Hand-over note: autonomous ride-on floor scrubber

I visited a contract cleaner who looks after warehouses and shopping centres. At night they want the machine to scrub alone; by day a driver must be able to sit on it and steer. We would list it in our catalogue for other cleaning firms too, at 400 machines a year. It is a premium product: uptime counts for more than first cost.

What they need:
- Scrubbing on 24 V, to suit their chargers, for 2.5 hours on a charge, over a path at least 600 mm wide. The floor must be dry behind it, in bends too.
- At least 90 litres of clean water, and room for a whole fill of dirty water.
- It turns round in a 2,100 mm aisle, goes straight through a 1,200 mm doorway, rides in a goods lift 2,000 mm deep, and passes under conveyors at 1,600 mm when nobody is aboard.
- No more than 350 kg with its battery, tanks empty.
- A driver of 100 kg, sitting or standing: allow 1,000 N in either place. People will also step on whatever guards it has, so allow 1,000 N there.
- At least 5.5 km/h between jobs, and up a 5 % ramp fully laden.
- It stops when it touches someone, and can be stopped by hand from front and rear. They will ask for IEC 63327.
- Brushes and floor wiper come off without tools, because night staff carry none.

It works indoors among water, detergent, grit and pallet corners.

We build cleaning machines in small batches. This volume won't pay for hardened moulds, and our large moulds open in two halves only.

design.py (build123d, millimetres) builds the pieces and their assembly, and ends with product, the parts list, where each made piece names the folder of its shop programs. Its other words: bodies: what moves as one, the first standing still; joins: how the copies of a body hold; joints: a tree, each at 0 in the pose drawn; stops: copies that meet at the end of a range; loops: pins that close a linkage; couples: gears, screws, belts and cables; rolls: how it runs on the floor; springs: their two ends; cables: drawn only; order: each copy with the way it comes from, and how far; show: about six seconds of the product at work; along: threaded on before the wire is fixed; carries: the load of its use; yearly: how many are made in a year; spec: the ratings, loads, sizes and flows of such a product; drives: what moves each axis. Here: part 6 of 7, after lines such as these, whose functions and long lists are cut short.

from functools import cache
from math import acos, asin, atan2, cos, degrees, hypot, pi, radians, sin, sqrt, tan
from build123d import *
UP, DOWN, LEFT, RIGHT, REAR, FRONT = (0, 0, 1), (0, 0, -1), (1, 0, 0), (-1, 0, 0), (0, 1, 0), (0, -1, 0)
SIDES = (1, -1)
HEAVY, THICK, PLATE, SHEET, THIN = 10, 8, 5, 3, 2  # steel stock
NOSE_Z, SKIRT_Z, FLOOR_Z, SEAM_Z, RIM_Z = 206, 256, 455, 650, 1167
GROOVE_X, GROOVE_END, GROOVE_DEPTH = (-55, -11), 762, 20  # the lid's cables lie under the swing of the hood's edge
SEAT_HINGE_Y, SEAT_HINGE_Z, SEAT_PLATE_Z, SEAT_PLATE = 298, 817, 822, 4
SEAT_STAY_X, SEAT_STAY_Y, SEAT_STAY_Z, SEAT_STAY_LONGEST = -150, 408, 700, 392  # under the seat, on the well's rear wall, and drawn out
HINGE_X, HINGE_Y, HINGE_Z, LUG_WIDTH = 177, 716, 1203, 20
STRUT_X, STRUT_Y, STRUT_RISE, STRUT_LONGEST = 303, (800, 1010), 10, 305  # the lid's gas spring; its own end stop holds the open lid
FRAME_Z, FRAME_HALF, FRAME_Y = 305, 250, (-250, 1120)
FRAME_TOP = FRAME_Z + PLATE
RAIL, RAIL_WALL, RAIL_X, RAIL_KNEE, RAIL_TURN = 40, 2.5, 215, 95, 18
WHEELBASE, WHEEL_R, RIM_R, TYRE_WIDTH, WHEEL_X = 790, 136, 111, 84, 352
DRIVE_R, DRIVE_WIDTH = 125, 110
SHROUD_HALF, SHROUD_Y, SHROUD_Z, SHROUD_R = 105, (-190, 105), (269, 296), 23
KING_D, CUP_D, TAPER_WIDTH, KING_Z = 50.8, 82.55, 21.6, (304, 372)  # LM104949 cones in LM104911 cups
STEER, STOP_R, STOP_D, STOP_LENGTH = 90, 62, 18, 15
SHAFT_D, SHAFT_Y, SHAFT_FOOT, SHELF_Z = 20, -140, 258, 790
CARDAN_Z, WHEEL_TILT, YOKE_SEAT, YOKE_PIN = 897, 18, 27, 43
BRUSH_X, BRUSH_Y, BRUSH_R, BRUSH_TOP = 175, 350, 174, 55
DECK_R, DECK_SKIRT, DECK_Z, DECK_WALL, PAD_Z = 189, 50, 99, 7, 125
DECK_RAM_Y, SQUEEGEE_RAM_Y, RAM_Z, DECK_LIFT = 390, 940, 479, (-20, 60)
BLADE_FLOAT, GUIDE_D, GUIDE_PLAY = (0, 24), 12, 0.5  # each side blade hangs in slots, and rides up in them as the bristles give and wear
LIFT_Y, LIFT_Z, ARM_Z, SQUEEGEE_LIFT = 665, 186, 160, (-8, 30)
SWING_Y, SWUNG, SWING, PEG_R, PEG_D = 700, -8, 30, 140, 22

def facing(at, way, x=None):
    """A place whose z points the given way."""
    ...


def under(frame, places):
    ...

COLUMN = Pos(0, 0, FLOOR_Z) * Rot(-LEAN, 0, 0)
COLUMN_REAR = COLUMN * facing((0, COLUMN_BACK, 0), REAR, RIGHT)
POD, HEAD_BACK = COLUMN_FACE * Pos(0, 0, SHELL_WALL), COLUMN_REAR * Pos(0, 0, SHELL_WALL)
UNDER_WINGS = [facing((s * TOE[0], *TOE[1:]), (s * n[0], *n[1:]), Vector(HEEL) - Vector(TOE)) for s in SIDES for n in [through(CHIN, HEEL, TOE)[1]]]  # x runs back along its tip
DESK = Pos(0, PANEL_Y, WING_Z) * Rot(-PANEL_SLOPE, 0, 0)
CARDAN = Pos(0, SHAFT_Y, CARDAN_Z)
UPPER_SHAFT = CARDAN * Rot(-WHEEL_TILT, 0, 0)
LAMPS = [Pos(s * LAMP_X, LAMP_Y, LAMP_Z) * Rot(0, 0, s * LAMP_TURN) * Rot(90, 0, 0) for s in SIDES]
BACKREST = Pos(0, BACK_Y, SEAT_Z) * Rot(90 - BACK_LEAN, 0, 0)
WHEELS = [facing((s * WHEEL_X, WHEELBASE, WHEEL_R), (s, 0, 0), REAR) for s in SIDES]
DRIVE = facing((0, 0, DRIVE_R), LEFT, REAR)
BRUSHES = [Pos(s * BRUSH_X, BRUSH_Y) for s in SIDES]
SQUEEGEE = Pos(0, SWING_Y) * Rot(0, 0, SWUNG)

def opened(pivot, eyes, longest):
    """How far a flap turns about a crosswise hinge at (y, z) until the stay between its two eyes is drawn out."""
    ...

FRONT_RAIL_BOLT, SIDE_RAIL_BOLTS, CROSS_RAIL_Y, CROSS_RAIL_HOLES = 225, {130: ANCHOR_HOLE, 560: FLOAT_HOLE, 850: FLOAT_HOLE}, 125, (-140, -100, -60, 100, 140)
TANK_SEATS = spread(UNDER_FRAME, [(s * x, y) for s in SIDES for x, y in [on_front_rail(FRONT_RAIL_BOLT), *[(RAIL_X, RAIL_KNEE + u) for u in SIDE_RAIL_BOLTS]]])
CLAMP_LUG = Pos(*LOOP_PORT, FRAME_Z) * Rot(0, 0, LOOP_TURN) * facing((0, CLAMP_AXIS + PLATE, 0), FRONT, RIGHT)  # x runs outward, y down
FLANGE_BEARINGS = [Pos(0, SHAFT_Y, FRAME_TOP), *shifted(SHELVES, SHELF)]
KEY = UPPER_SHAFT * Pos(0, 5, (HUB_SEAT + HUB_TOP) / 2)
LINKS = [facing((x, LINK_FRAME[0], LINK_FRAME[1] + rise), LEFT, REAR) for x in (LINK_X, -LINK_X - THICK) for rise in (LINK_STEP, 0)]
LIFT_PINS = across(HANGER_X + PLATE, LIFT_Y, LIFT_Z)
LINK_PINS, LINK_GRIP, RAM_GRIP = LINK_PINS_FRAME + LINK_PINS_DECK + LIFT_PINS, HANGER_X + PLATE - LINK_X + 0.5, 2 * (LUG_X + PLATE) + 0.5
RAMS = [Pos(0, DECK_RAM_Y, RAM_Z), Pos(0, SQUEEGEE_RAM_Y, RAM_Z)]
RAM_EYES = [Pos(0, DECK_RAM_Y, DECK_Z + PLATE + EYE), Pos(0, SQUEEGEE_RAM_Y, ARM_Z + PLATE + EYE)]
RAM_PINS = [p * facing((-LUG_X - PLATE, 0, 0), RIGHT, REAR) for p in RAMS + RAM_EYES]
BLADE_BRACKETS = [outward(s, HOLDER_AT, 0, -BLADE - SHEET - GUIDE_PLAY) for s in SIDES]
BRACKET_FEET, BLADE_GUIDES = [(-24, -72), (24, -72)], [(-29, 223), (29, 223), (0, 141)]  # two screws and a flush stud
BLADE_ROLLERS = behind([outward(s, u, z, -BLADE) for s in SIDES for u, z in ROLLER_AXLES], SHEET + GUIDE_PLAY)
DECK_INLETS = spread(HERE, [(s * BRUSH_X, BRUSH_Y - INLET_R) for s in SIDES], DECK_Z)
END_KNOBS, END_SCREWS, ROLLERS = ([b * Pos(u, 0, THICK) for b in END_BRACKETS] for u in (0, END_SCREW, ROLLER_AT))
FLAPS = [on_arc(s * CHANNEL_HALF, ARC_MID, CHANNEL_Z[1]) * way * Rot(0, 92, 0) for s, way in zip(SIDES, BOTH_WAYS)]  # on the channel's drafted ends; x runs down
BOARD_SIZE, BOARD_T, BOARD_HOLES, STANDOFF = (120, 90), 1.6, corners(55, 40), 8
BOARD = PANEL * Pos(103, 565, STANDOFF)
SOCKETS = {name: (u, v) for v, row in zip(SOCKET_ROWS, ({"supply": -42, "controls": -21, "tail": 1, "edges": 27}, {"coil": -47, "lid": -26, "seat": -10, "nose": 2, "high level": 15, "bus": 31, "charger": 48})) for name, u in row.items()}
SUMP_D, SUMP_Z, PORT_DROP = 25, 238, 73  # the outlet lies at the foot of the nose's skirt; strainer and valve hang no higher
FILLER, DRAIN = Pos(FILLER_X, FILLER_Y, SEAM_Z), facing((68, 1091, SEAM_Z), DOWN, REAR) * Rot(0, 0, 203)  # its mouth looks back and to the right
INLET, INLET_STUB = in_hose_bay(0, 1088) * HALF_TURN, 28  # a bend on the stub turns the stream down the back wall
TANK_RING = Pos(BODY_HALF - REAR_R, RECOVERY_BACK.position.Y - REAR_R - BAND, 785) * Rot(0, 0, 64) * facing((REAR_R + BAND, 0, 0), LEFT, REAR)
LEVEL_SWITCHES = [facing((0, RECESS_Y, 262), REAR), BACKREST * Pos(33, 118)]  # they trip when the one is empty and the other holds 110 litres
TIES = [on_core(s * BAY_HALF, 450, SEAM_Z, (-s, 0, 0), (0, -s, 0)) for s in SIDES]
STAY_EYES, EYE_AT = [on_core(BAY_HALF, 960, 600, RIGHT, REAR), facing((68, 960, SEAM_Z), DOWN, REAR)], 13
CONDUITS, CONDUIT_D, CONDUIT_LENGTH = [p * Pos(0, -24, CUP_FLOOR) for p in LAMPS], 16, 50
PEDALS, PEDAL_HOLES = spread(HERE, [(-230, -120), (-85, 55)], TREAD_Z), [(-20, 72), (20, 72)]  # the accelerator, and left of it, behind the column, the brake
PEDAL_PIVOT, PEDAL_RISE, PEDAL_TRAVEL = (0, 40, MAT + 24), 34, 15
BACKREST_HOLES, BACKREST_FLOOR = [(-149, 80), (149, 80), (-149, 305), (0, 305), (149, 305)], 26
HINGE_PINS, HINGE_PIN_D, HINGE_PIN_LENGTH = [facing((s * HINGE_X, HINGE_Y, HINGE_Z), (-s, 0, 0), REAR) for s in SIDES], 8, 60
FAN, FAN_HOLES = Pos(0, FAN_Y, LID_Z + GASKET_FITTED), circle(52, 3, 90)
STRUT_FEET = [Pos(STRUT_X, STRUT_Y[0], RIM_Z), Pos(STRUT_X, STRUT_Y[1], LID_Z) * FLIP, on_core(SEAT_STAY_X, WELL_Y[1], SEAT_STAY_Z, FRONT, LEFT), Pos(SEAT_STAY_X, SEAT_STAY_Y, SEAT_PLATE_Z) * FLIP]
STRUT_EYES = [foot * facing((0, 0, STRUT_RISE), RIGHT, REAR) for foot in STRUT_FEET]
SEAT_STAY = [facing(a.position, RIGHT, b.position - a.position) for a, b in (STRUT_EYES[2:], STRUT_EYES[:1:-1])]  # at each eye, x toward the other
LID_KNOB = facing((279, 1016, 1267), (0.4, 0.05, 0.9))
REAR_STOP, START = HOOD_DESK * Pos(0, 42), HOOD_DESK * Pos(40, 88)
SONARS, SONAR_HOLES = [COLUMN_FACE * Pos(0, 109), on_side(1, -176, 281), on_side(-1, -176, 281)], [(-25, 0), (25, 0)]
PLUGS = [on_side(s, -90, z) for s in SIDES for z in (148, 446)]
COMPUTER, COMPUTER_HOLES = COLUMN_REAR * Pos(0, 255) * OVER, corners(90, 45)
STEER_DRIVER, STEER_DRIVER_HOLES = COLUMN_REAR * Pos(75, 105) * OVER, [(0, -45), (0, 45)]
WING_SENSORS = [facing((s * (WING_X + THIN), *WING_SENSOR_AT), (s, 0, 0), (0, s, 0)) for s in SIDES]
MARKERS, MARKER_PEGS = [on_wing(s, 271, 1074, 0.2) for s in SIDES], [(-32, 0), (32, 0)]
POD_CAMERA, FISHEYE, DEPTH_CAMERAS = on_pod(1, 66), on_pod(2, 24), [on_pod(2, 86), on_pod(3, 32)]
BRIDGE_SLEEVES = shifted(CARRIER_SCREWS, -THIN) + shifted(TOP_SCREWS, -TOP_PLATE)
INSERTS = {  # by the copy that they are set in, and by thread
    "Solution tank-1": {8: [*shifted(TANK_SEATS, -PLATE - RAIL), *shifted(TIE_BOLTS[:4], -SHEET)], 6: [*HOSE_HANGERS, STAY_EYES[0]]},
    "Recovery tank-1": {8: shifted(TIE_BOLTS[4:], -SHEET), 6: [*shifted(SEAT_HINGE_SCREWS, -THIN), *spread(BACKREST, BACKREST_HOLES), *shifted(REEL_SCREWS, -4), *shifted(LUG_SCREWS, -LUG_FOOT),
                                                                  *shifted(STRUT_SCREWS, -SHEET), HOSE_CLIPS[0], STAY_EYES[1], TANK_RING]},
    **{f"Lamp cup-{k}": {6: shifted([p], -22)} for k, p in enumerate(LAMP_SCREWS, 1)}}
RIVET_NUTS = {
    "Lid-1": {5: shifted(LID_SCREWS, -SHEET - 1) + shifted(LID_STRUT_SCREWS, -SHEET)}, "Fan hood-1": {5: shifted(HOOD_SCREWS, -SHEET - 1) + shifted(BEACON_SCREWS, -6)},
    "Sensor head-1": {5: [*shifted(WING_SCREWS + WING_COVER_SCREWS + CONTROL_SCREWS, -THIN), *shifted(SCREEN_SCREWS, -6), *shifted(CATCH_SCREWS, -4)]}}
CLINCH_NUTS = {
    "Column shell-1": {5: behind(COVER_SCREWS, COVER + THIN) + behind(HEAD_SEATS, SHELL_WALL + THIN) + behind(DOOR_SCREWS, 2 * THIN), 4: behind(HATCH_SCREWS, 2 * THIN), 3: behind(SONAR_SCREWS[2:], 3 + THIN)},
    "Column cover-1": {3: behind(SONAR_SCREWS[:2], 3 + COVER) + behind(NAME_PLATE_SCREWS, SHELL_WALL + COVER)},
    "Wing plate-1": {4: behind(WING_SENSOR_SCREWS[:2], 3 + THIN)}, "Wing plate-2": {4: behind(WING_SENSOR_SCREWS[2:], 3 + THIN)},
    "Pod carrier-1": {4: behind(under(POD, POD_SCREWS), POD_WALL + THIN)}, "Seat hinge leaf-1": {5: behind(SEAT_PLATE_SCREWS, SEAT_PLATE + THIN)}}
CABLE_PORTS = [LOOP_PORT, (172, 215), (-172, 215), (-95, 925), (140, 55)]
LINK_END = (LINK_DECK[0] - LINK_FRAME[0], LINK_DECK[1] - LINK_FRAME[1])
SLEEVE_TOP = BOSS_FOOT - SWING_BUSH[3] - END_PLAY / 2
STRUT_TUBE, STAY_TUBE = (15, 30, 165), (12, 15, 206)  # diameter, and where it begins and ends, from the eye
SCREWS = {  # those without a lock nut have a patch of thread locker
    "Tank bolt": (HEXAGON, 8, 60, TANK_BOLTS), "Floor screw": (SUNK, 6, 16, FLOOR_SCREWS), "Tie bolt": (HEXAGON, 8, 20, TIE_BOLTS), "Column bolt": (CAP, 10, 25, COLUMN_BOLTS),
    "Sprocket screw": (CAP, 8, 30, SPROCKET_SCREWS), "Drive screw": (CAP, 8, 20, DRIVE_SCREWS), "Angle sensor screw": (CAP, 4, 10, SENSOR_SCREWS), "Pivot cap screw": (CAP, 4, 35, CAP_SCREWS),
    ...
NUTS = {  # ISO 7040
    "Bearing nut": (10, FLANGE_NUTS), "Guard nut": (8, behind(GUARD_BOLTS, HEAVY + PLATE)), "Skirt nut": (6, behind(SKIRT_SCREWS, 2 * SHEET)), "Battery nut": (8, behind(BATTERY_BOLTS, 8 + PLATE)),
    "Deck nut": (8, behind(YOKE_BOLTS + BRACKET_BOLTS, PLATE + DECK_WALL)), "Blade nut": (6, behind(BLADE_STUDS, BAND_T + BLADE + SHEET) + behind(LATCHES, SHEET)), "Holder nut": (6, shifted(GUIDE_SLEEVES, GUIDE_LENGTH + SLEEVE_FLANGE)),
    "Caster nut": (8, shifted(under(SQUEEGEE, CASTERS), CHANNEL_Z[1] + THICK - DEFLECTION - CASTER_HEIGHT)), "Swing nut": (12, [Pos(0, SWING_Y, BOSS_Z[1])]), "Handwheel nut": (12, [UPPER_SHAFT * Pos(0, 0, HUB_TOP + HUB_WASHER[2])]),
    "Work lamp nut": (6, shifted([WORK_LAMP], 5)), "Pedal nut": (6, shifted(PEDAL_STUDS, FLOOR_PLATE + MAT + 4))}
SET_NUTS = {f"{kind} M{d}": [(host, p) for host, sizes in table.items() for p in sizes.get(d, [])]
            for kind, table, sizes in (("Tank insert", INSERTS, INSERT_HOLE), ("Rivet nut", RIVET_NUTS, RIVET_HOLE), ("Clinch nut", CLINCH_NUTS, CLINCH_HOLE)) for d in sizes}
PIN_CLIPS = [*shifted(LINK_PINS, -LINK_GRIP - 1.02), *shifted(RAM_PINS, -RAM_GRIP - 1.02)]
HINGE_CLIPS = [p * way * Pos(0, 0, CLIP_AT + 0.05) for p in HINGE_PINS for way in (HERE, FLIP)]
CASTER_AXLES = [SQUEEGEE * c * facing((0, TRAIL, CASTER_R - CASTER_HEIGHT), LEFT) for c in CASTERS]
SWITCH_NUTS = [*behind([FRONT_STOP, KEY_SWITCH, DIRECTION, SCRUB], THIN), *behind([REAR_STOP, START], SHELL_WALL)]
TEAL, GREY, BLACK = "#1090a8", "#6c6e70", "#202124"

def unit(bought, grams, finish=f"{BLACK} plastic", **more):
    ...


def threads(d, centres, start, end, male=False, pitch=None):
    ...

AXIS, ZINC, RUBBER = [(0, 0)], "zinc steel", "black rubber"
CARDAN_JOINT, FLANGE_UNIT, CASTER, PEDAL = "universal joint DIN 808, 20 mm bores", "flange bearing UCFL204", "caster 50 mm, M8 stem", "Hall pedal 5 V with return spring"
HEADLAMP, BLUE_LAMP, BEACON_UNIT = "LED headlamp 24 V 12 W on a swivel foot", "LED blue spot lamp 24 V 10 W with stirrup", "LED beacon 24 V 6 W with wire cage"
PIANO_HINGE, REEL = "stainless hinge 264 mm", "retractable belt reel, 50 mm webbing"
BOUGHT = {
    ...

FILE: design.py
    "Pedal base": unit(PEDAL, 320), "Pedal treadle": unit(PEDAL, 130),
    "Battery": unit("LiFePO4 battery 24 V 150 Ah, 200 A, with protection board, thermistor, power socket, and charging socket with interlock switch", 35000, "#33363a paint"),
    "Battery plug": unit("two-pole battery plug 24 V 175 A with handle", 190, "#b01c1c plastic"), "Key relay": unit("sealed relay 24 V 30 A, coil 2 W", 45),
    "Traction controller": unit("traction controller 24 V 110 A with brake output, hard-wired enable and a permit input for each way", 900), "Machine controller": unit("scrubber controller 24 V: 3 x 50 A, 2 x 8 A reversing, with hard-wired enable", 900),
    "Main contactor": unit("contactor 24 V 200 A with mirror contact, coil 12 W", 520), "Main fuse": unit("fuse block with a 150 A main fuse, a 15 A control fuse and a 2 A key fuse", 180), "DC converter": unit("DC converter 24 V to 12 V 10 A", 350, "aluminium"),
    "Edge relay": unit("safety controller 24 V 3 W, category 3, IP65: two 8.2 kohm edge loops, two stop channels, reset and feedback inputs, four contacts of 4 A", 160, "#e6c21c plastic"), "Steering fuse": unit("sealed fuse holder with a 25 A fuse", 50),
    "Edge trim": unit("edge trim for 5 mm, 340 mm", 15, RUBBER, material="rubber EPDM"),
    "Seat hinge": unit(PIANO_HINGE, 230, f"{BLACK} paint"), "Seat hinge leaf": unit(PIANO_HINGE, 130, f"{BLACK} paint"),
    "Seat switch": unit("plunger seat switch 24 V 1 A", 35), "Strap reel": unit(REEL, 420, "#2b2c30 plastic"), "Safety strap": unit(REEL, 45, "#e6dc28 plastic", material="fabric"), "Strap catch": unit("belt receiver clip", 15),
    "Lid seal": unit("hollow sponge seal 22 x 24", 90, RUBBER, material="foam"), "Vacuum fan": unit("three-stage bypass vacuum fan 24 V 550 W with ducted cooling inlet", 2900, ZINC, threads=threads(5, FAN_HOLES, 0, 12)), "Float cage": unit("ball float shut-off with cage and stand tube", 190),
    "Beacon base": unit(BEACON_UNIT, 150), "Beacon lens": unit(BEACON_UNIT, 120, "#f08a14 plastic"), "Beacon cage": unit(BEACON_UNIT, 80, "chrome"),
    "Start button": unit("push button 22 mm, 24 V 2 A", 30, "#1fae4b plastic", threads=threads(22, AXIS, 0, -14, True, 1)),
    "Emergency stop": unit("emergency stop 22 mm, two normally closed contacts, 24 V 6 A", 55, "#d8222a plastic", threads=threads(22, AXIS, 0, -14, True, 1)),
    "Key switch": unit("key switch 22 mm, off, on and sprung reset, 24 V 6 A", 60, threads=threads(22, AXIS, 0, -14, True, 1)), "Panel switch": unit("selector switch 22 mm, 24 V 2 A", 25, threads=threads(22, AXIS, 0, -14, True, 1)),
    "Switch nut": unit("ring nut M22 x 1", 2, threads=threads(22, AXIS, 0, 5, pitch=1)),
    "Ultrasonic sensor": unit("ultrasonic sensor 12 V 0.5 W", 35), "Badge": unit("self-adhesive oval badge", 12, "#303134 plastic"),
    "Navigation computer": unit("fanless computer 12 V 40 W with gyro and modem", 1500, "#33363a paint", threads=threads(5, COMPUTER_HOLES, 0, 10)),
    "Steering driver": unit("servo driver 24 V 20 A with hard-wired enable", 300, "#33363a paint", threads=threads(5, STEER_DRIVER_HOLES, 0, 10)),
    "Side camera": unit("depth camera 12 V 3 W", 80), "Front camera": unit("time-of-flight camera 12 V 6 W", 190), "Fisheye camera": unit("fisheye camera 12 V 1 W", 10),
    "Depth camera": unit("stereo depth camera 12 V 3 W", 60), "Camera bezel": unit("camera bezel 90 x 28", 4, "#b4b7bb plastic"), "Lidar": unit("2D lidar 12 V 4 W", 190),
    "Marker lamp": unit("LED marker lamp 24 V 2 W", 35, "#d5d8e0 plastic"), "Touch screen": unit("touch screen 12 V 5 W", 380),
    "Work lamp": unit(BLUE_LAMP, 300), "Work lamp lens": unit(BLUE_LAMP, 25, "#c4c8d0 plastic"), "Work lamp stirrup": unit(BLUE_LAMP, 70, "stainless steel")}


def copies(piece, last=1, first=1):
    return [f"{piece}-{k}" for k in range(first, last + 1)]


def pick(k, *pieces):
    return [f"{piece}-{k}" for piece in pieces]


def every(piece):
    return copies(piece, len({**SCREWS, **NUTS}[piece][-1]))


def set_in(*hosts):
    """The inserts, rivet nuts and clinch nuts in these copies, with their places."""
    return {f"{piece}-{k}": place for piece, seats in SET_NUTS.items() for k, (host, place) in enumerate(seats, 1) if host in hosts}


def join(how, these, those):
    """Each of these with its partner among those, which may be fewer."""
    those = [those] if isinstance(those, str) else those
    return [[a, those[k * len(those) // len(these)], how] for k, a in enumerate(these)]


def point(place, *offset):
    return [round(c, 3) for c in (place * Pos(*offset or (0, 0, 0))).position]


def way(place, *direction):
    return [round(c, 5) for c in (place * Pos(*direction or UP)).position - place.position]


def hinge(name, on, moves, place, **more):
    return {"name": name, "type": "hinge", "on": on, "moves": moves, "at": point(place), "axis": way(place), **more}


def crosswise(y, z):
    return facing((0, y, z), LEFT)


HANDS = {1: "left", 2: "right"}
BLADE_SET = {"Holder screw": 2, "Strap stud": 3, "Blade nut": 3, "Holder stud": 3, "Guide sleeve": 5, "Holder nut": 5}
BODIES = {
    "frame": ["Frame plate-1"],
    **{f"{hand} wheel": [*pick(k, "Wheel centre", "Rear tyre", "Hub cap"), *copies("Wheel bearing outer ring", 2 * k, 2 * k - 1)] for k, hand in HANDS.items()},
    "pivot": [*pick(1, "Kingpin", "Drive fork", "Pivot sprocket", "Pivot nut", "Magnet holder", "Angle magnet", "Traction motor", "Traction brake", "Traction encoder"), "Steering stop-3",
              *copies("Pivot bearing cone", 2), *every("Sprocket screw"), *every("Drive screw"), "Cable arm-1", "Cable clamp-2", *every("Cable arm screw"), *every("Arm clamp screw")],
    "drive wheel": ["Drive wheel-1"],
    "steering shaft": [*pick(1, "Steering shaft", "Shaft sprocket", "Steering motor output", "Universal joint yoke"), *copies("Shaft pin", 3), *copies("Flange bearing inner ring", 2)],
    "cross": ["Universal joint cross-1"],
    "handwheel": [*pick(1, "Handwheel shaft", "Handwheel key", "Handwheel", "Handwheel washer", "Handwheel nut"), "Universal joint yoke-2", "Shaft pin-4", "Flange bearing inner ring-3"],
    **{f"link {k}": [f"Link cross bar-{k}", *[f"Deck link-{k + n}" for n in (0, 2)], *[f"Link bush-{k + n}" for n in (0, 2, 4, 6)]] for k in (1, 2)},
    "deck": [*pick(1, "Deck", "Deck yoke"), *[c for piece in ("Actuator lug", "Deck inlet", "Brush motor", "Blade bracket") for c in copies(piece, 2)],
             *[c for piece in ("Deck bolt", "Deck nut", "Gearbox screw") for c in every(piece)], *copies("Link pin", 8, 5), *copies("Pin clip", 8, 5), "Actuator pin-3", "Pin clip-13"],
    **{f"{hand} blade": [*pick(k, "Blade holder", "Side blade", "Blade strap", "Strap latch", "Latch screw"), f"Blade nut-{6 + k}", *[c for piece, n in BLADE_SET.items() for c in copies(piece, n * k, n * k - n + 1)]] for k, hand in HANDS.items()},
    **{f"blade roller {k}": [f"Blade roller-{k}"] for k in range(1, len(BLADE_ROLLERS) + 1)},
    **{f"{hand} brush": [*pick(k, "Brush motor shaft", "Brush hub", "Hub pin", "Disc brush"), *copies("Drive peg", 3 * k, 3 * k - 2)] for k, hand in HANDS.items()},
    "deck actuator": ["Lift actuator-1"], "deck rod": ["Lift actuator rod-1"], "squeegee actuator": ["Lift actuator-2"], "squeegee rod": ["Lift actuator rod-2"],
    "lift arm": [*pick(1, "Lift arm", "Lift arm doubler", "Swing boss", "Swing pin", "Swing bolt", "Swing nut", "Centring spring"), "Spring post-2", *copies("Actuator lug", 4, 3), *copies("Arm bush", 2), "Actuator pin-4", "Pin clip-14"],
    "squeegee": [*pick(1, "Swing arm", "Swing sleeve", "Swing peg", "Spring post", "Squeegee body", "Front blade", "Rear blade", "Front band", "Rear band", "Suction port"), *every("Band screw"), *copies("Wing knob", 4),
                 *[c for piece in ("Swing bush", "End flap", "Roller bracket", "Roller bracket screw", "Roller sleeve", "Roller screw", "Caster fork", "Caster nut") for c in copies(piece, 2)]],
    **{f"{hand} caster": [f"Caster wheel-{k}"] for k, hand in HANDS.items()}, **{f"{hand} roller": [f"End roller-{k}"] for k, hand in HANDS.items()},
    "lid": [*pick(1, "Lid", "Fan hood", "Lid plate", "Lid seal", "Fan gasket", "Vacuum fan", "Cooling duct", "Relief valve", "Float cage", "Demister", "Beacon base", "Beacon lens", "Beacon cage", "Start button", "Lid knob"),
            *pick(2, "Emergency stop", "Strut bracket", "Strut pin"), *copies("Switch nut", 6, 5), *every("Lid strut screw"),
            *every("Lid screw"), *every("Fan screw"), *every("Beacon screw"), *copies("Lid washer", len(every("Lid screw"))), *copies("Hinge pin", 2), *copies("Hinge clip", 4), *set_in("Lid-1", "Fan hood-1")],
    "strut rod": ["Lid strut rod-1"], "strut tube": ["Lid strut-1"], "stay tube": ["Seat stay-1"], "stay rod": ["Seat stay rod-1"],
    "seat": [*pick(1, "Seat plate", "Seat cushion", "Seat hinge leaf", "Seat switch"), *copies("Seat foot", 4), *every("Seat screw"), *every("Seat switch screw"), *set_in("Seat hinge leaf-1"),
             *pick(4, "Strut bracket", "Strut pin"), *every("Seat stay screw")],
    "accelerator": ["Pedal treadle-1"], "brake pedal": ["Pedal treadle-2"]}

JOINS = [
    *join("weld", [*copies("Side rail", 2), *copies("Front rail", 2), "Cross rail-1", "Pivot tube-1", "Pivot doubler-1", *copies("Steering stop", 2), *copies("Column post", 4),
                   *copies("Axle mount", 2), *copies("Link hanger", 2), *copies("Actuator gallows", 4), *copies("Guard pad", 2), "Clamp lug-1"], "Frame plate-1"),
    *join("weld", copies("Front rail", 2), copies("Side rail", 2)), *join("weld", copies("Side rail", 2), "Cross rail-1"), *join("weld", copies("Axle mount", 2), "Rear axle-1"),
    *join("weld", ["Pivot tube-1", "Cross rail-1", *copies("Front rail", 2)], "Pivot doubler-1"), ["Steering stop-3", "Pivot sprocket-1", "weld"],
    *join("weld", copies("Floor post", 5), ["Cross rail-1", "Front rail-1", "Side rail-1", "Side rail-2", "Front rail-2"]), *join("weld", copies("Deck link", 4), copies("Link cross bar", 2) * 2),
    *join("weld", copies("Chain guard wall", 2), copies("Chain guard floor", 2)), ["Suction port-1", "Squeegee body-1", "weld"],
    *join("weld", copies("Front gusset", 2), "Front guard-1"), [*copies("Front gusset", 2), "weld"],
    *join("weld", copies("Front guard arm", 2), copies("Front gusset", 2)), *join("weld", copies("Front guard flange", 2), copies("Front guard arm", 2)),
    *join("weld", copies("Rear gusset", 2), copies("Rear guard", 2)), *join("weld", copies("Rear guard arm", 2), copies("Rear gusset", 2)), *join("weld", copies("Rear guard flange", 2), copies("Rear guard arm", 2)),
    *join("weld", copies("Actuator lug", 4), ["Deck yoke-1", "Lift arm-1"]), *join("weld", pick(1, "Swing sleeve", "Swing peg", "Spring post"), "Swing arm-1"),
    *join("weld", ["Lift arm doubler-1", "Spring post-2"], "Lift arm-1"), ["Swing boss-1", "Lift arm doubler-1", "weld"],
    *join("weld", ["Column foot-1", *copies("Bearing shelf", 2), "Bridge shelf-1"], "Column shell-1"), ["Sensor bridge-1", "Bridge shelf-1", "weld"],
    *join("weld", [*copies("Lamp cup", 2), *copies("Lamp conduit", 2), *pick(1, "Tank outlet", "Filler neck")], "Solution tank-1"),
    *join("weld", copies("Lamp conduit", 2), copies("Lamp cup", 2)), *join("weld", ["Floor elbow-1", "Inlet elbow-1"], "Recovery tank-1"),
    *join("overmould", copies("Rear tyre", 2), copies("Wheel centre", 2)),
    *join("press", copies("Wheel bearing outer ring", 4), copies("Wheel centre", 2)), *join("snap", copies("Hub cap", 2), copies("Wheel centre", 2)), *join("snap", copies("Axle circlip", 2), "Rear axle-1"),
    *join("press", [*copies("Pivot bearing cup", 2), "Pivot seal-1"], "Pivot tube-1"), *join("glue", ["Magnet holder-1", "Angle magnet-1"], ["Kingpin-1", "Magnet holder-1"]),
    *join("press", copies("Pivot bearing cone", 2), "Kingpin-1"),  # the upper one is only pushed on, and is held between its cup and the nut
    *join("press", copies("Shaft pin", 4), ["Steering shaft-1"] * 3 + ["Handwheel shaft-1"]),
    *join("press", copies("Flange bearing inner ring", 3), ["Steering shaft-1"] * 2 + ["Handwheel shaft-1"]),  # each slides on and is locked by its own two set screws
    *join("press", copies("Link bush", 8), copies("Deck link", 4) * 2), *join("snap", copies("Arm bush", 2), "Lift arm-1"), *join("press", copies("Swing bush", 2), "Swing sleeve-1"),
    *join("snap", copies("Pin clip", 14), copies("Link pin", 10) + copies("Actuator pin", 4)), *join("snap", copies("Hinge clip", 4), copies("Hinge pin", 2)), *join("press", copies("Hinge pin", 2), "Lid-1"),
    *join("press", copies("Hub pin", 2), copies("Brush hub", 2)), *join("press", copies("Drive peg", 6), copies("Brush hub", 2)), *join("snap", copies("Disc brush", 2), copies("Brush hub", 2)),
    *join("press", copies("Strap stud", 6), copies("Blade strap", 2)), *join("press", copies("Holder stud", 6), copies("Blade holder", 2)), *join("press", copies("Pedal stud", 4), "Floor plate-1"),
    *[[nut, host, how] for table, how in ((INSERTS, "weld"), (RIVET_NUTS, "stake"), (CLINCH_NUTS, "press")) for host in table for nut in set_in(host)],
    ["Switch grommet-1", "Solution tank-1", "snap"], ["Switch grommet-2", "Recovery tank-1", "snap"], *join("press", copies("Level switch", 2), copies("Switch grommet", 2)),
    ["Rubber bend-1", "Inlet elbow-1", "press"], ["Demister-1", "Float cage-1", "press"], ["Edge trim-1", "Electrical panel-1", "clamp"], ["Lid knob-1", "Lid-1", "snap"],
    ["Filler cap-1", "Filler neck-1", "press"], ["Battery plug-1", "Battery-1", "press"], *join("snap", pick(1, "Drain cuff", "Solution cuff", "Cooling duct", "Relief valve"), pick(1, "Hose clip", "Cuff clip", "Fan hood", "Lid plate")),
    *join("snap", copies("Frame grommet", len(CABLE_PORTS)), "Frame plate-1"), ["Column grommet-1", "Column shell-1", "snap"], *join("snap", copies("Column plug", 4), "Column shell-1"),
    *join("snap", copies("Rail grommet", len(CROSS_RAIL_HOLES)), "Cross rail-1"), ["Top grommet-1", "Top plate-1", "snap"], *join("snap", copies("Foot grommet", 2), "Column foot-1"),
    *join("snap", copies("Marker lamp", 2), "Sensor head-1"), ["Shaft boot-1", "Sensor head-1", "press"],
    *join("glue", ["Front camera-1", "Fisheye camera-1", *copies("Depth camera", 2), *copies("Camera bezel", 2)], "Sensor pod-1"), ["Badge-1", "Column cover-1", "glue"],
    ["Front safety edge-1", "Front guard-1", "glue"], *join("glue", copies("Rear safety edge", 2), copies("Rear guard", 2)),
    *join("glue", ["Seat cushion-1", *copies("Seat foot", 4)], "Seat plate-1"), ["Lid seal-1", "Lid plate-1", "glue"], ["Beacon lens-1", "Beacon base-1", "glue"],
    *join("glue", [*copies("Headlamp lens", 2), "Work lamp lens-1"], [*copies("Headlamp", 2), "Work lamp-1"]), ["Tread mat-1", "Floor plate-1", "rests"],
    *join("rests", [f"Actuator pin-{k}" for k in (1, 1, 2, 2)], copies("Actuator gallows", 4))]

LID_OPEN, SEAT_OPEN = opened((HINGE_Y, HINGE_Z), STRUT_EYES[:2], STRUT_LONGEST), opened((SEAT_HINGE_Y, SEAT_HINGE_Z), STRUT_EYES[2:], SEAT_STAY_LONGEST)
JOINTS = [
    hinge("steering", "frame", "pivot", Pos(0, 0, KING_Z[0]), range=[-STEER, STEER]),
    hinge("traction", "pivot", "drive wheel", DRIVE),
    hinge("steering shaft", "frame", "steering shaft", CARDAN),
    hinge("cross", "steering shaft", "cross", crosswise(SHAFT_Y, CARDAN_Z)),
    hinge("handwheel", "frame", "handwheel", UPPER_SHAFT),
    *[hinge(f"{hand} wheel", "frame", f"{hand} wheel", crosswise(WHEELBASE, WHEEL_R)) for hand in HANDS.values()],
    *[hinge(f"link {k}", "frame", f"link {k}", place) for k, place in enumerate(LINKS[:2], 1)],
    hinge("deck", "link 1", "deck", LINKS[0] * Pos(*LINK_END)),
    *[hinge(f"{hand} brush", "deck", f"{hand} brush", BRUSHES[k - 1] * Pos(0, 0, PAD_Z)) for k, hand in HANDS.items()],
    *[{"name": f"{hand} blade", "type": "slide", "on": "deck", "moves": f"{hand} blade", "at": point(BLADE_BRACKETS[k - 1], *BLADE_GUIDES[2], 0), "axis": UP, "range": list(BLADE_FLOAT),
       "after": {"deck lift": 20}, "holds_by": "load"} for k, hand in HANDS.items()],
    *[{"name": f"blade roller {k}", "type": "hinge", "on": f"{HANDS[(k + 1) // 2]} blade", "moves": f"blade roller {k}", "at": point(roller, 0, 0, PLATE / 2), "axis": way(roller)} for k, roller in enumerate(BLADE_ROLLERS, 1)],
    hinge("lift arm", "frame", "lift arm", crosswise(LIFT_Y, LIFT_Z)),  # its rubber bushes also let it roll by a degree, 9 mm at the blades' tips
    # Under 0, the deck and the squeegee follow only as far as floor and wear let them, and the actuator rides up in its gallows' slots
    *[joint for name, ram, stroke in zip(("deck", "squeegee"), RAMS, (DECK_LIFT, SQUEEGEE_LIFT)) for joint in (
        hinge(f"{name} actuator", "frame", f"{name} actuator", crosswise(ram.position.Y, RAM_Z)),
        {"name": f"{name} lift", "type": "slide", "on": f"{name} actuator", "moves": f"{name} rod", "at": point(ram, 0, 0, -202), "axis": UP, "range": list(stroke)})],
    hinge("squeegee swing", "lift arm", "squeegee", Pos(0, SWING_Y, SLEEVE_TOP), range=[-SWING - SWUNG, SWING - SWUNG], holds_by="load"),
    *[hinge(f"{hand} caster", "squeegee", f"{hand} caster", CASTER_AXLES[k - 1]) for k, hand in HANDS.items()],  # each fork also swivels on its stem
    *[hinge(f"{hand} roller", "squeegee", f"{hand} roller", SQUEEGEE * ROLLERS[k - 1]) for k, hand in HANDS.items()],
    hinge("lid", "frame", "lid", crosswise(HINGE_Y, HINGE_Z), range=[0, LID_OPEN], holds_by=["Lid strut-1", "Lid strut rod-1"]),
    hinge("lid strut", "frame", "strut rod", STRUT_EYES[0]), {"name": "lid strut stroke", "type": "slide", "on": "strut rod", "moves": "strut tube", "at": point(STRUT_EYES[1], STRUT_TUBE[2], 0, 0), "axis": REAR},
    hinge("seat", "frame", "seat", crosswise(SEAT_HINGE_Y, SEAT_HINGE_Z), range=[0, SEAT_OPEN], holds_by="hand"),
    hinge("seat stay", "frame", "stay tube", SEAT_STAY[0]), {"name": "seat stay stroke", "type": "slide", "on": "stay tube", "moves": "stay rod", "at": point(SEAT_STAY[0], STAY_TUBE[2], 0, 0), "axis": way(SEAT_STAY[0], *LEFT)},
    *[hinge(name, "frame", name, pedal * facing(PEDAL_PIVOT, LEFT), range=[0, PEDAL_TRAVEL], holds_by=pick(k, "Pedal base", "Pedal treadle")) for k, (name, pedal) in enumerate(zip(("accelerator", "brake pedal"), PEDALS), 1)]]
STOPS = [
    {"joint": "steering", "at": STEER, "between": ["Steering stop-3", "Steering stop-1"]}, {"joint": "steering", "at": -STEER, "between": ["Steering stop-3", "Steering stop-2"]},
    *[{"joint": "squeegee swing", "at": s * SWING - SWUNG, "between": ["Swing peg-1", "Lift arm-1"]} for s in SIDES],
    {"joint": "lid", "at": 0, "between": ["Lid seal-1", "Recovery tank-1"]}, {"joint": "seat", "at": 0, "between": ["Seat foot-2", "Recovery tank-1"]},
    {"joint": "lid", "at": LID_OPEN, "between": ["Lid strut rod-1", "Lid strut-1"]}, {"joint": "seat", "at": SEAT_OPEN, "between": ["Seat stay rod-1", "Seat stay-1"]},
    *[{"joint": f"{hand} blade", "at": end, "between": [f"Guide sleeve-{5 * k - 2}", f"Blade bracket-{k}"]} for k, hand in HANDS.items() for end in BLADE_FLOAT],
    *[{"joint": name, "at": angle, "between": pick(k, "Pedal treadle", "Pedal base")} for k, name in enumerate(("accelerator", "brake pedal"), 1) for angle in (0, PEDAL_TRAVEL)]]
LOOPS = [
    {"between": ["cross", "handwheel"], "at": point(UPPER_SHAFT, 0, 16, 0), "axis": way(UPPER_SHAFT, *REAR)},
    {"between": ["link 2", "deck"], "at": point(LINKS[1], *LINK_END, 0), "axis": LEFT}, {"between": ["strut tube", "lid"], "at": point(STRUT_EYES[1]), "axis": LEFT}, {"between": ["stay rod", "seat"], "at": point(SEAT_STAY[1]), "axis": LEFT},
    *[{"between": pair, "at": point(eye), "axis": LEFT} for pair, eye in zip((["deck rod", "deck"], ["squeegee rod", "lift arm"]), RAM_EYES)]]
DRIVES = [
    {"joint": "traction", "by": ["Traction motor-1", "Drive wheel-1"], "rated": 50, "peak": 150, "speed": 830, "brake": True},
    {"joint": "steering", "by": ["Steering motor-1", "Steering motor output-1"], "rated": 72, "peak": 140, "speed": 90},
    *[{"joint": f"{hand} brush", "by": pick(k, "Brush motor", "Brush motor shaft"), "rated": 21, "peak": 50, "speed": 1080} for k, hand in HANDS.items()],
    *[{"joint": f"{name} lift", "by": pick(k, "Lift actuator", "Lift actuator rod"), "rated": 1500, "peak": 1500, "speed": 12, "brake": True} for k, name in enumerate(("deck", "squeegee"), 1)]]


def put(names, direction=None, travel=0):
    names = [names] if isinstance(names, str) else names
    return {"put": names, "from": list(direction), "travel": travel} if direction else {"put": names}


def steer(names, *path):
    """A step whose way in has several straight moves, given from its place outward."""
    return {"put": names, "path": list(path)}


def along_axes(places, travel, direction=UP):
    """Steps for copies, given with their places: each comes in along its own axis, and those that point one way go in together."""
    batches = {}
    for name, place in places.items():
        batches.setdefault(tuple(way(place, *direction)), []).append(name)
    return [put(names, heading, travel) for heading, names in batches.items()]


def seated(piece, places, travel, first=1, direction=UP):
    return along_axes({f"{piece}-{k}": place for k, place in enumerate(places, first)}, travel, direction)


def fasten(piece, last=None, first=1):
    *size, places = {**SCREWS, **NUTS}[piece]
    return seated(piece, places[first - 1 : last], 2 + (size[2] if piece in SCREWS else 20), first)


def with_nuts(host):
    """A copy, and the inserts or nuts that are set in it."""
    return [put(host), *along_axes(set_in(host), 4 if host in CLINCH_NUTS else 26)]


def group(name, steps, direction, travel):
    return [{"group": name, "steps": steps}, put(f"@{name}", direction, travel)]


def pinned(first, last):
    """Link and actuator pins."""
    pins = LINK_PINS + RAM_PINS
    piece, before = ("Link pin", 0) if first <= len(LINK_PINS) else ("Actuator pin", len(LINK_PINS))
    return [*seated(piece, pins[first - 1 : last], 40 if before else 22, first - before), *seated("Pin clip", PIN_CLIPS[first - 1 : last], 16, first, RIGHT)]


def wheel_steps(k):
    out, inward = way(WHEELS[k - 1]), way(WHEELS[k - 1], *DOWN)
    bearing = lambda n: pick(n, "Wheel bearing inner ring", "Wheel bearing outer ring")
    tyre = {"put": [f"Rear tyre-{k}"], "in_place": "poured"}  # it is pressed and cured on the centre
    return [*group(f"wheel {k}", [put(f"Wheel centre-{k}"), tyre, put(bearing(2 * k - 1), inward, 35), put(f"Bearing spacer-{k}", out, 55), put(bearing(2 * k), out, 40)], out, 70),
            put(f"Axle circlip-{k}", out, 25), put(f"Hub cap-{k}", out, 20)]


def side_blade_steps(k):
    out, inward = way(BLADE_BRACKETS[k - 1]), way(BLADE_BRACKETS[k - 1], *DOWN)
    strap = [put(f"Blade strap-{k}"), put(copies("Strap stud", 3 * k, 3 * k - 2), out, 22)]
    holder = [put(f"Blade holder-{k}"), put(copies("Holder stud", 3 * k, 3 * k - 2), out, 22), put(copies("Blade roller", 2 * k, 2 * k - 1), inward, 20),
              put(copies("Guide sleeve", 5 * k, 5 * k - 1), inward, 20), *fasten("Holder nut", 5 * k, 5 * k - 1)]
    blade = [*strap, put(f"Side blade-{k}", inward, 22), *group(f"holder {k}", holder, inward, 22), put(copies("Blade nut", 3 * k, 3 * k - 2), inward, 12),
             put(f"Strap latch-{k}", out, 15), *fasten("Latch screw", k, k), put(f"Blade nut-{6 + k}", inward, 12)]
    return [*group(f"side blade {k}", blade, out, 30), put(copies("Guide sleeve", 5 * k - 2, 5 * k - 4), inward, 20), *fasten("Holder screw", 2 * k, 2 * k - 1), *fasten("Holder nut", 5 * k - 2, 5 * k - 4)]


def brush_steps(k):
    hub = [put(f"Brush hub-{k}"), put(copies("Drive peg", 3 * k, 3 * k - 2), DOWN, 22)]
    return [put(pick(k, "Brush motor", "Brush motor shaft"), UP, 75), *fasten("Gearbox screw", 4 * k, 4 * k - 3), *group(f"hub {k}", hub, DOWN, 45), put(f"Hub pin-{k}", REAR, 220)]


def link_frame(k):
    bushes = [put([f"Link bush-{n}", f"Link bush-{n + 4}"], way(LINK_PINS[n - 1]), 10) for n in (k, k + 2)]
    return group(f"link {k}", [put(f"Link cross bar-{k}"), put(f"Deck link-{k}", LEFT, 10), put(f"Deck link-{k + 2}", RIGHT, 10), *bushes], UP, 150)


def lamp_steps(k):
    out = way(LAMPS[k - 1])
    return [*group(f"cup {k}", with_nuts(f"Lamp cup-{k}"), out, 70), put(f"Lamp conduit-{k}", out, 95), put(pick(k, "Headlamp", "Headlamp lens", "Headlamp foot"), out, 50), *fasten("Headlamp screw", k, k)]


def chain_guard_steps(k):
    half = [put(f"Chain guard floor-{k}"), put([f"Chain guard wall-{k}", *copies("Chain guard spacer", 2 * k, 2 * k - 1)], UP, 10)]
    way_out = ((SHROUD_HALF, -DRIVE_WIDTH / 2 - 7)[k - 1], 0, 0), (0, 0, -75), (0, 260, 0), (0, 0, -250)  # the right half drops between tyre and clamp lug
    return [{"group": f"chain guard {k}", "steps": half}, steer([f"@chain guard {k}"], *way_out), *fasten("Chain guard screw", 2 * k, 2 * k - 1)]


def flange_unit(k):
    return [put(pick(k, "Flange bearing housing", "Flange bearing inner ring"), way(FLANGE_BEARINGS[k - 1]), 10), *fasten("Bearing bolt", 2 * k, 2 * k - 1)]


AHEAD, BEHIND, SHAFT_UP = way(POD), way(COLUMN_REAR), way(UPPER_SHAFT)
OVER_TANK = (0, 0, 20), (0, 12, 0), (0, 0, 170), (0, 300, 0), (0, 0, 600)  # out of the footwell, behind the leaning column
FRAME_STEPS = [
    put("Frame plate-1"), put(copies("Side rail", 2), UP, 45), put(copies("Front rail", 2), UP, 45), put("Cross rail-1", UP, 45), put("Pivot doubler-1", UP, 45), put("Pivot tube-1", UP, 60),
    put(copies("Column post", 4) + copies("Floor post", 5) + copies("Actuator gallows", 4), UP, 60), put(copies("Link hanger", 2) + copies("Axle mount", 2) + copies("Steering stop", 2) + copies("Guard pad", 2) + ["Clamp lug-1"], DOWN, 20), put("Rear axle-1", LEFT, 600),
    put(copies("Frame grommet", len(CABLE_PORTS)), UP, 25), put(copies("Rail grommet", len(CROSS_RAIL_HOLES)), REAR, 45), *wheel_steps(1), *wheel_steps(2)]
PIVOT_STEPS = [
    put(copies("Chain eccentric", 2), DOWN, 10), *fasten("Eccentric screw"), put("Pivot bearing cup-1", DOWN, 35), put("Pivot bearing cup-2", UP, 25),
    *group("pivot", [put("Kingpin-1"), put("Pivot sprocket-1", UP, 115), put("Steering stop-3", UP, 10), put("Drive fork-1", DOWN, 10), *fasten("Sprocket screw"), put("Pivot seal-1", UP, 95), put("Pivot bearing cone-1", UP, 90),
                     put(pick(1, "Traction motor", "Drive wheel", "Traction brake", "Traction encoder"), RIGHT, 240), *fasten("Drive screw")], DOWN, 110),
    put("Pivot bearing cone-2", UP, 42), put("Pivot nut-1", UP, 20), put("Magnet holder-1", UP, 10), put("Angle magnet-1", UP, 5), put("Pivot cap-1", UP, 25), *fasten("Pivot cap screw"), put("Angle sensor-1", UP, 10), *fasten("Angle sensor screw"), *flange_unit(1)]
NOSE_STEPS = [
    steer(["Cable clamp-1"], way(CLAMP_LUG, 0, 0, 3), (0, 0, -120)), steer(every("Frame clamp screw"), way(CLAMP_LUG, 0, 0, 47), (0, 0, -120)),
    {"group": "front guard", "steps": [put("Front guard-1"), *[put(gusset, UP, 40) for gusset in copies("Front gusset", 2)], put(copies("Front guard arm", 2), UP, 40), put(copies("Front guard flange", 2), UP, 10),
                                       put("Front safety edge-1", UP, 25), put("Bristle skirt-1", DOWN, 25), *fasten("Skirt screw"), *fasten("Skirt nut")]},
    steer(["@front guard"], (0, 0, -100), (0, -400, 0)), steer(every("Front guard bolt"), (0, 0, -80), (0, 170, 0), (0, 0, -260)),
    {"group": "cable arm", "steps": [put("Cable arm-1"), put("Cable clamp-2", RIGHT, 10), *fasten("Arm clamp screw")]}, steer(["@cable arm"], (-3, 0, 0), (0, 0, -100)), *fasten("Cable arm screw")]
GUARD_STEPS = [
    *[step for k in HANDS for step in group(f"rear guard {k}", [put(f"Rear guard-{k}"), put(f"Rear gusset-{k}", DOWN, 10), put(f"Rear guard arm-{k}", UP, 45), put(f"Rear guard flange-{k}", UP, 10),
                                                          put(f"Rear safety edge-{k}", UP, 40)], DOWN, 20)],
    *fasten("Guard bolt"), *fasten("Guard nut")]
LIFT_ARM_STEPS = [
    *group("lift arm", [put("Lift arm-1"), put(["Lift arm doubler-1", *copies("Actuator lug", 4, 3)], UP, 50), put("Swing boss-1", UP, 60), put("Spring post-2", DOWN, 10), *seated("Arm bush", LIFT_PINS, 10)], REAR, 560), *pinned(9, 10)]
ELECTRIC_STEPS = [
    *[steer(pick(k, "Lift actuator", "Lift actuator rod"), (0, -42, 0), (0, 0, 400)) for k in (1, 2)], *pinned(11, 12),
    *group("panel", [put("Electrical panel-1"), put(pick(1, "Traction controller", "Machine controller", "Main contactor", "Main fuse", "DC converter", "Edge relay", "Steering fuse", "Key relay"), REAR, 40), *fasten("Device screw"),
                     put(copies("Board spacer", 4), REAR, 10), put("Interface board-1", REAR, 10), put(copies("Cover spacer", 4), REAR, 10), put("Board cover-1", REAR, 35), *fasten("Board screw"),
                     put("Edge trim-1", UP, 10)], UP, 180), *fasten("Panel screw"),
    put(pick(1, "Water valve", "Strainer", "Horn", "Cuff clip"), DOWN, 20), put(every("Hanger screw"), DOWN, 150), *fasten("Cuff clip screw"), put("Solution cuff-1", DOWN, 45)]
SOLUTION_STEPS = [
    *group("solution tank", [*with_nuts("Solution tank-1"), put(["Tank outlet-1", *copies("Hose hanger", 2)], RIGHT, 10), *fasten("Hose hanger screw"), put("Filler neck-1", UP, 15), put("Filler cap-1", UP, 16),
                             *seated("Switch grommet", LEVEL_SWITCHES[:1], 10), *seated("Level switch", LEVEL_SWITCHES[:1], 35), *seated("Stay eye", STAY_EYES[:1], 18), *lamp_steps(1), *lamp_steps(2)], UP, 430),
    put(copies("Tank sleeve", len(TANK_SEATS)), DOWN, 50), put(copies("Tank washer", len(TANK_SEATS)), DOWN, 10), *fasten("Tank bolt"),
    put("Battery-1", UP, 360), *fasten("Battery bolt"), put(every("Battery nut"), DOWN, 130), steer(["Battery plug-1"], (0, 22, 0), (0, 0, 120))]
DECK_STEPS = [
    *group("deck", [put("Deck-1"), *group("yoke", [put("Deck yoke-1"), put(copies("Actuator lug", 2), UP, 20)], UP, 30), put(copies("Blade bracket", 2) + copies("Deck inlet", 2), UP, 30),
                    *fasten("Deck bolt"), *fasten("Deck nut"), *brush_steps(1), *brush_steps(2), *side_blade_steps(1), *side_blade_steps(2),
                    *link_frame(2), *link_frame(1), *pinned(5, 6), *pinned(7, 8)], DOWN, 150),
    *pinned(1, 4), steer(["Actuator pin-3"], (-40, 0, 0), (0, 200, 0), (0, 0, -100)), pinned(13, 13)[-1], put(copies("Disc brush", 2), DOWN, 60)]
SQUEEGEE_STEPS = [
    *pinned(14, 14),
    *group("swing arm", [put("Swing arm-1"), put(pick(1, "Swing sleeve", "Swing peg", "Spring post"), UP, 10), put("Swing bush-1", UP, 22), put("Swing bush-2", DOWN, 22),
                         put(copies("Caster fork", 2) + copies("Caster wheel", 2), DOWN, 25), *fasten("Caster nut")], DOWN, 20),
    put("Swing pin-1", DOWN, 135), *fasten("Swing bolt"), steer(["Swing nut-1"], (0, 0, 45), (0, 200, 0), (130, 0, 0), (0, 0, -260)), steer(["Centring spring-1"], (-30, 0, 0), (0, 400, 0)),
    *group("squeegee", [put("Squeegee body-1"), put("Suction port-1", UP, 10), *seated("End flap", under(SQUEEGEE, FLAPS), 10),
                        put("Front blade-1", way(SQUEEGEE, *FRONT), 20), put("Front band-1", way(SQUEEGEE, *FRONT), 20), put("Rear blade-1", way(SQUEEGEE, *REAR), 20), put("Rear band-1", way(SQUEEGEE, *REAR), 20),
                        *fasten("Band screw"), put(copies("Roller bracket", 2), UP, 15), *fasten("Roller bracket screw"), put(copies("Wing knob", 4, 3), UP, 20),
                        put(copies("Roller sleeve", 2), UP, 10), put(copies("End roller", 2), UP, 25), *fasten("Roller screw")], DOWN, 45), put(copies("Wing knob", 2), UP, 20)]

COLUMN_STEPS = [
    *group("column", [*with_nuts("Column shell-1"), put("Column foot-1", DOWN, 20), put(copies("Bearing shelf", 2), AHEAD, 200), put("Bridge shelf-1", AHEAD, 60), put("Sensor bridge-1", AHEAD, 200),
                      put(copies("Foot grommet", 2), UP, 10), *flange_unit(2), *flange_unit(3), *seated("Ultrasonic sensor", SONARS[1:], 20, 2), *fasten("Sonar screw", 6, 3),
                      *seated("Column plug", PLUGS, 8), *[steer([f"Loom clip-{k}"], (-s * 45, 0, 0), (0, 0, -90), (0, -250, 0)) for k, s in enumerate(SIDES, 1)], *fasten("Loom clip screw"), put("Column grommet-1", RIGHT, 8)], UP, 20), *fasten("Column bolt"),
    put(["Steering motor-1", "Steering motor output-1"], UP, 10), *fasten("Steering motor screw"),
    # The motor sets the shaft's line; the self-aligning bearings float by 1.5 mm on their bolts, and are tightened once the shaft is through all three
    put("Steering shaft-1", UP, 940), steer(copies("Bearing nut", 2), (0, 0, -22), (0, -45, 0), (0, 0, -270)), steer(copies("Bearing nut", 4, 3), (0, 0, -22), (0, -250, 0)),
    steer(["Universal joint yoke-1", "Universal joint cross-1", "Universal joint yoke-2"], (0, 0, 33), (0, -70, 0), (0, 0, -60), (0, -150, 0)), steer(["Shaft sprocket-1"], (0, 0, -30), (0, -30, 0), (0, 0, -120)),
    steer(["Shaft pin-1"], (0, -34, 0), (0, 0, -120)), put(copies("Shaft pin", 3, 2), FRONT, 34),
    {"put": ["Steering chain-1"], "in_place": "wound"}, *chain_guard_steps(1), *chain_guard_steps(2), put("Handwheel shaft-1", SHAFT_UP, 230), put("Shaft pin-4", RIGHT, 34),
    steer(copies("Bearing nut", 6, 5), tuple(-22 * c for c in SHAFT_UP), (0, 0, -180), (0, -300, 0)),
    *group("cover", [*with_nuts("Column cover-1"), put(["Ultrasonic sensor-1", "Name plate-1", "Badge-1"], AHEAD, 20), *fasten("Sonar screw", 2), *fasten("Name plate screw")], AHEAD, 120), *fasten("Cover screw"),
    put("Service hatch-1", LEFT, 10), *fasten("Hatch screw"),
    *group("door", [put("Column door-1"), put(["Navigation computer-1", "Steering driver-1"], AHEAD, 20), *fasten("Computer screw")], BEHIND, 70), *fasten("Door screw"),
    {"group": "floor", "steps": [put("Floor plate-1"), put(copies("Pedal stud", 4), DOWN, 27)]}, steer(["@floor"], (0, 0, 3), (0, 6, 0), (0, 0, 10), (0, 14, 0), *OVER_TANK), *fasten("Floor screw"),
    steer(["Tread mat-1"], (0, 0, 12), (0, 2.8, 0), (0, 0, 8), (0, 17, 0), *OVER_TANK), put(copies("Pedal spacer", 4), UP, 21), *[put(pick(k, "Pedal base", "Pedal treadle"), UP, 17) for k in (1, 2)], *fasten("Pedal nut")]
LID_STEPS = [
    *with_nuts("Lid-1"), *seated("Lid knob", [LID_KNOB], 12), put("Strut bracket-2", DOWN, 10), *fasten("Lid strut screw"), put(["Lid strut-1", "Lid strut rod-1"], DOWN, 20), put("Strut pin-2", LEFT, 16),
    put(copies("Hinge lug", 2), DOWN, 35), *seated("Hinge pin", HINGE_PINS, 110), *seated("Hinge clip", HINGE_CLIPS, 30, 1, RIGHT),
    *group("lid plate", [put("Lid plate-1"), put("Fan gasket-1", UP, 10), put(["Vacuum fan-1", "Relief valve-1"], UP, 20), put(["Float cage-1", "Lid seal-1"], DOWN, 10), *fasten("Fan screw"), put("Demister-1", DOWN, 135)], DOWN, 160),
    *group("hood", [*with_nuts("Fan hood-1"), put(pick(1, "Beacon base", "Beacon lens", "Beacon cage"), UP, 10), *fasten("Beacon screw"), put(["Emergency stop-2", "Start button-1"], way(START), 38), *seated("Switch nut", SWITCH_NUTS[4:], 35, 5)], UP, 160),
    put("Cooling duct-1", RIGHT, 50), put(copies("Lid washer", len(every("Lid screw"))), DOWN, 10), *fasten("Lid screw")]
SEAT_STEPS = [
    *group("seat hinge", [put(["Seat hinge-1", "Seat hinge leaf-1"]), *with_nuts("Seat hinge leaf-1")[1:]], UP, 10), *fasten("Seat hinge screw"),
    {"group": "seat", "steps": [put("Seat plate-1"), put(["Seat switch-1", "Strut bracket-4", *copies("Seat foot", 4)], DOWN, 15), *fasten("Seat switch screw"), *fasten("Seat stay screw"),
                                put(["Seat stay-1", "Seat stay rod-1"], DOWN, 20), *seated("Strut pin", STRUT_EYES[3:], 16, 4, DOWN)]},
    steer(["@seat"], (0, -8, 6), (0, 0, 160)), steer(["Strut pin-3"], tuple(16 * c for c in way(STRUT_EYES[2], *DOWN)), (0, 4, 160)), *fasten("Seat screw"), put("Seat cushion-1", UP, 20)]
BODY_STEPS = [
    *group("recovery tank", [*with_nuts("Recovery tank-1"), *seated("Floor elbow", [DRAIN], 10), *seated("Inlet elbow", [INLET], 32),
                             steer(["Rubber bend-1"], (0, -24, 0), (0, -110, 0), (0, 0, 170)), *seated("Tank ring", [TANK_RING], 18),
                             *seated("Switch grommet", LEVEL_SWITCHES[1:], 10, 2), *seated("Level switch", LEVEL_SWITCHES[1:], 35, 2),
                             *seated("Stay eye", STAY_EYES[1:], 18, 2), put("Strut bracket-1", UP, 10), *fasten("Strut screw", 2),
                             *seated("Strut bracket", STRUT_FEET[2:3], 30, 3), steer(copies("Strut screw", 4, 3), tuple(40 * c for c in way(STRUT_FEET[2])), (0, 0, 200))], UP, 80),
    *seated("Tie plate", TIES, 10), put([*copies("Tank hinge", 2), "Hose clip-1"], REAR, 10), *fasten("Tie bolt"), *fasten("Hose clip screw"), put("Drain cuff-1", REAR, 45), *SEAT_STEPS]
POD_STEPS = [put("Sensor pod-1"), *seated("Front camera", [POD * POD_CAMERA], 16), *seated("Fisheye camera", [POD * FISHEYE], 18), *seated("Depth camera", under(POD, DEPTH_CAMERAS), 16), *seated("Camera bezel", under(POD, DEPTH_CAMERAS), 5)]
HEAD_STEPS = [
    *group("head", with_nuts("Sensor head-1"), way(COLUMN), 360), put(copies("Head sleeve", 4), BEHIND, 10), *fasten("Head screw"), *seated("Bridge sleeve", BRIDGE_SLEEVES, 10),
    *group("wing 1", with_nuts("Wing plate-1"), LEFT, 10), *group("wing 2", with_nuts("Wing plate-2"), RIGHT, 10), *seated("Wing cover", UNDER_WINGS, 10), *fasten("Wing screw"), *seated("Side camera", WING_SENSORS, 10), *fasten("Wing sensor screw"),
    *seated("Marker lamp", MARKERS, 12), *group("carrier", with_nuts("Pod carrier-1"), AHEAD, 50), *fasten("Carrier screw"), *group("pod", POD_STEPS, AHEAD, 70), *fasten("Pod screw"),
    *group("controls", [put("Control panel-1"), put(["Emergency stop-1", "Key switch-1", *copies("Panel switch", 2)], way(DESK), 38), *seated("Switch nut", SWITCH_NUTS[:4], 36)], way(DESK), 40),
    put("Touch screen-1", way(DESK), 20), put("Top plate-1", UP, 10), put("Top grommet-1", UP, 10), put(copies("Strap catch", 2), BEHIND, 10), *fasten("Desk screw"), *fasten("Top screw"), put("Lidar-1", UP, 10), *fasten("Lidar screw"),
    *group("work lamp", [put("Lamp gooseneck-1"), put(pick(1, "Work lamp", "Work lamp lens", "Work lamp stirrup"), UP, 10), *fasten("Work lamp screw"), steer(["Work lamp nut-1"], (0, 0, 10), (0, 110, 0))], UP, 45), *fasten("Gooseneck screw"),
    put("Shaft boot-1", SHAFT_UP, 95), put("Handwheel key-1", way(KEY, *REAR), 6), put("Handwheel-1", SHAFT_UP, 65), put("Handwheel washer-1", SHAFT_UP, 25), *fasten("Handwheel nut"),
    *[put(pick(k, "Strap reel", "Safety strap"), UP, 160) for k in HANDS], *fasten("Reel screw"),
    *group("lid", LID_STEPS, UP, 240), *fasten("Lug screw"), put("Strut pin-1", LEFT, 16), put("Backrest-1", way(BACKREST), 20), put(copies("Backrest sleeve", len(BACKREST_HOLES)), way(BACKREST), 45), *fasten("Backrest screw")]


def cable(d, *route, finish=RUBBER):
    """A cable through corner points, bent at 3.3 diameters; a body's name stands before the points that it carries."""
    body, stations = "frame", []
    for item in route:
        body = item if isinstance(item, str) else body
        stations += [] if isinstance(item, str) else [(body, item.position if isinstance(item, Location) else Vector(item))]
    legs = [b - a for (_, a), (_, b) in zip(stations, stations[1:])]
    wanted = [0, *[3.3 * d * tan(radians(a.get_angle(b)) / 2) for a, b in zip(legs, legs[1:])], 0]
    room = [leg.length / max(a + b + 1, leg.length) for leg, a, b in zip(legs, wanted, wanted[1:])]
    points = [(*stations[0], legs[0])]
    for k, (body, p) in enumerate(stations[1:-1], 1):
        back = wanted[k] * min(room[k - 1], room[k])
        points += [(body, p - legs[k - 1].normalized() * back, legs[k - 1]), (body, p + legs[k].normalized() * back, legs[k])] if back > 0.5 else [(body, p, legs[k])]
    points.append((*stations[-1], legs[-1]))
    return {"d": d, "finish": finish, "through": [[body, [round(c, 2) for c in p], [round(c, 4) for c in leg.normalized()]] for body, p, leg in points]}


OVER_Z, TUNNEL_Z, DROP_Y, LOOP_Y, PORT_Z = 637, FRAME_TOP + RAIL / 2, 368, 1005, FRAME_Z - PORT_DROP
RED, HOSE = "#b01c1c rubber", "#b9bdb8 rubber"


def over_battery(x, y, lane, drop=DROP_Y, z=OVER_Z):
    """From behind the panel, over its top and forward to the front of the bay."""
    return [(x, y, OVER_Z), (x, 790, OVER_Z), (lane, 520, z), (lane, drop, z)]


def trunk(x, y, lane, z=OVER_Z):
    """On down into the tunnel under the footwell, and through the cross rail."""
    return [*over_battery(x, y, lane, z=z), (lane, DROP_Y, TUNNEL_Z), (lane, 90, TUNNEL_Z)]


def from_socket(name, y):
    """Straight out of one of the board's sockets."""
    start = (BOARD * Pos(*SOCKETS[name], BOARD_T)).position
    return [start, (start.X, y, start.Z)]


def hanging(name):
    """Out of one of the board's sockets, and down in a loop to the back of the bay."""
    start, (x, y, z) = from_socket(name, 950)
    return [start, (x, y, z), (x, y, z - 80), (x, LOOP_Y, z - 80)]


def slack_loop(start, lane):
    """Up the back of the bay and forward again: the length that the recovery tank takes when it tips, and a sixth more."""
    x = Vector(start[-1]).X
    return [*start, (x, LOOP_Y, OVER_Z), (x, 880, OVER_Z), (lane, 700, OVER_Z)]


def socket_x(name):
    return from_socket(name, 0)[0].X


def from_plug(x, y=925):
    return [(x, 884, 374), (x, y, 374)]


def from_computer(x):
    """Up from the computer's sockets and forward over the lower shelf."""
    return [COMPUTER * Pos(x, 55, 20), (x, -62, 835), (x, -215, 835)]


def into(place, depth, lead=30):
    """The last run to the back of a unit."""
    return [place * Pos(0, 0, -depth - lead), place * Pos(0, 0, -depth)]


def brush_lead(x, s):
    lane = s * CABLE_PORTS[1][0]
    return cable(10, (x, 879, 456), *over_battery(x, 879, lane, z=622 if s < 0 else OVER_Z), (lane, DROP_Y, TUNNEL_Z + 6), (lane, 215, TUNNEL_Z + 6), (lane, 215, 262), (lane, 170, 215),
                 "deck", (s * 150, 190, 150), (s * 150, 298, 165))


def water_hose(s, *start):
    """From the valve along the top of a brush motor, and down to the deck."""
    inlet = DECK_INLETS[s < 0] * Pos(0, 0, 28)
    return cable(16, *start, "deck", (s * 150, 590, PORT_Z - 2), (s * 150, 350, PORT_Z - 2), (s * BRUSH_X, inlet.position.Y - 6, PORT_Z - 2), inlet * Pos(0, 0, 20), inlet, finish=HOSE)


def headlamp_lead(s, *start):
    conduit = CONDUITS[s < 0]
    return cable(4, *start, conduit * Pos(0, -62, -68), conduit * Pos(0, 0, -68), conduit * Pos(0, 0, 15))


def lid_lead(d, start, x, bow, *route):
    """Behind the backrest, through the groove in the rim, and in a bow under the hood that pays out as the lid opens."""
    low = RIM_Z - GROOVE_DEPTH / 2
    return cable(d, *slack_loop(start, x), (x, 600, OVER_Z), (x, 604, 795), BACKREST * Pos(x, 30, 9), (x, 688, low), (x, GROOVE_END - 10, low), "lid", (x, GROOVE_END - 10, 1225), (bow, 745, 1262), *route)
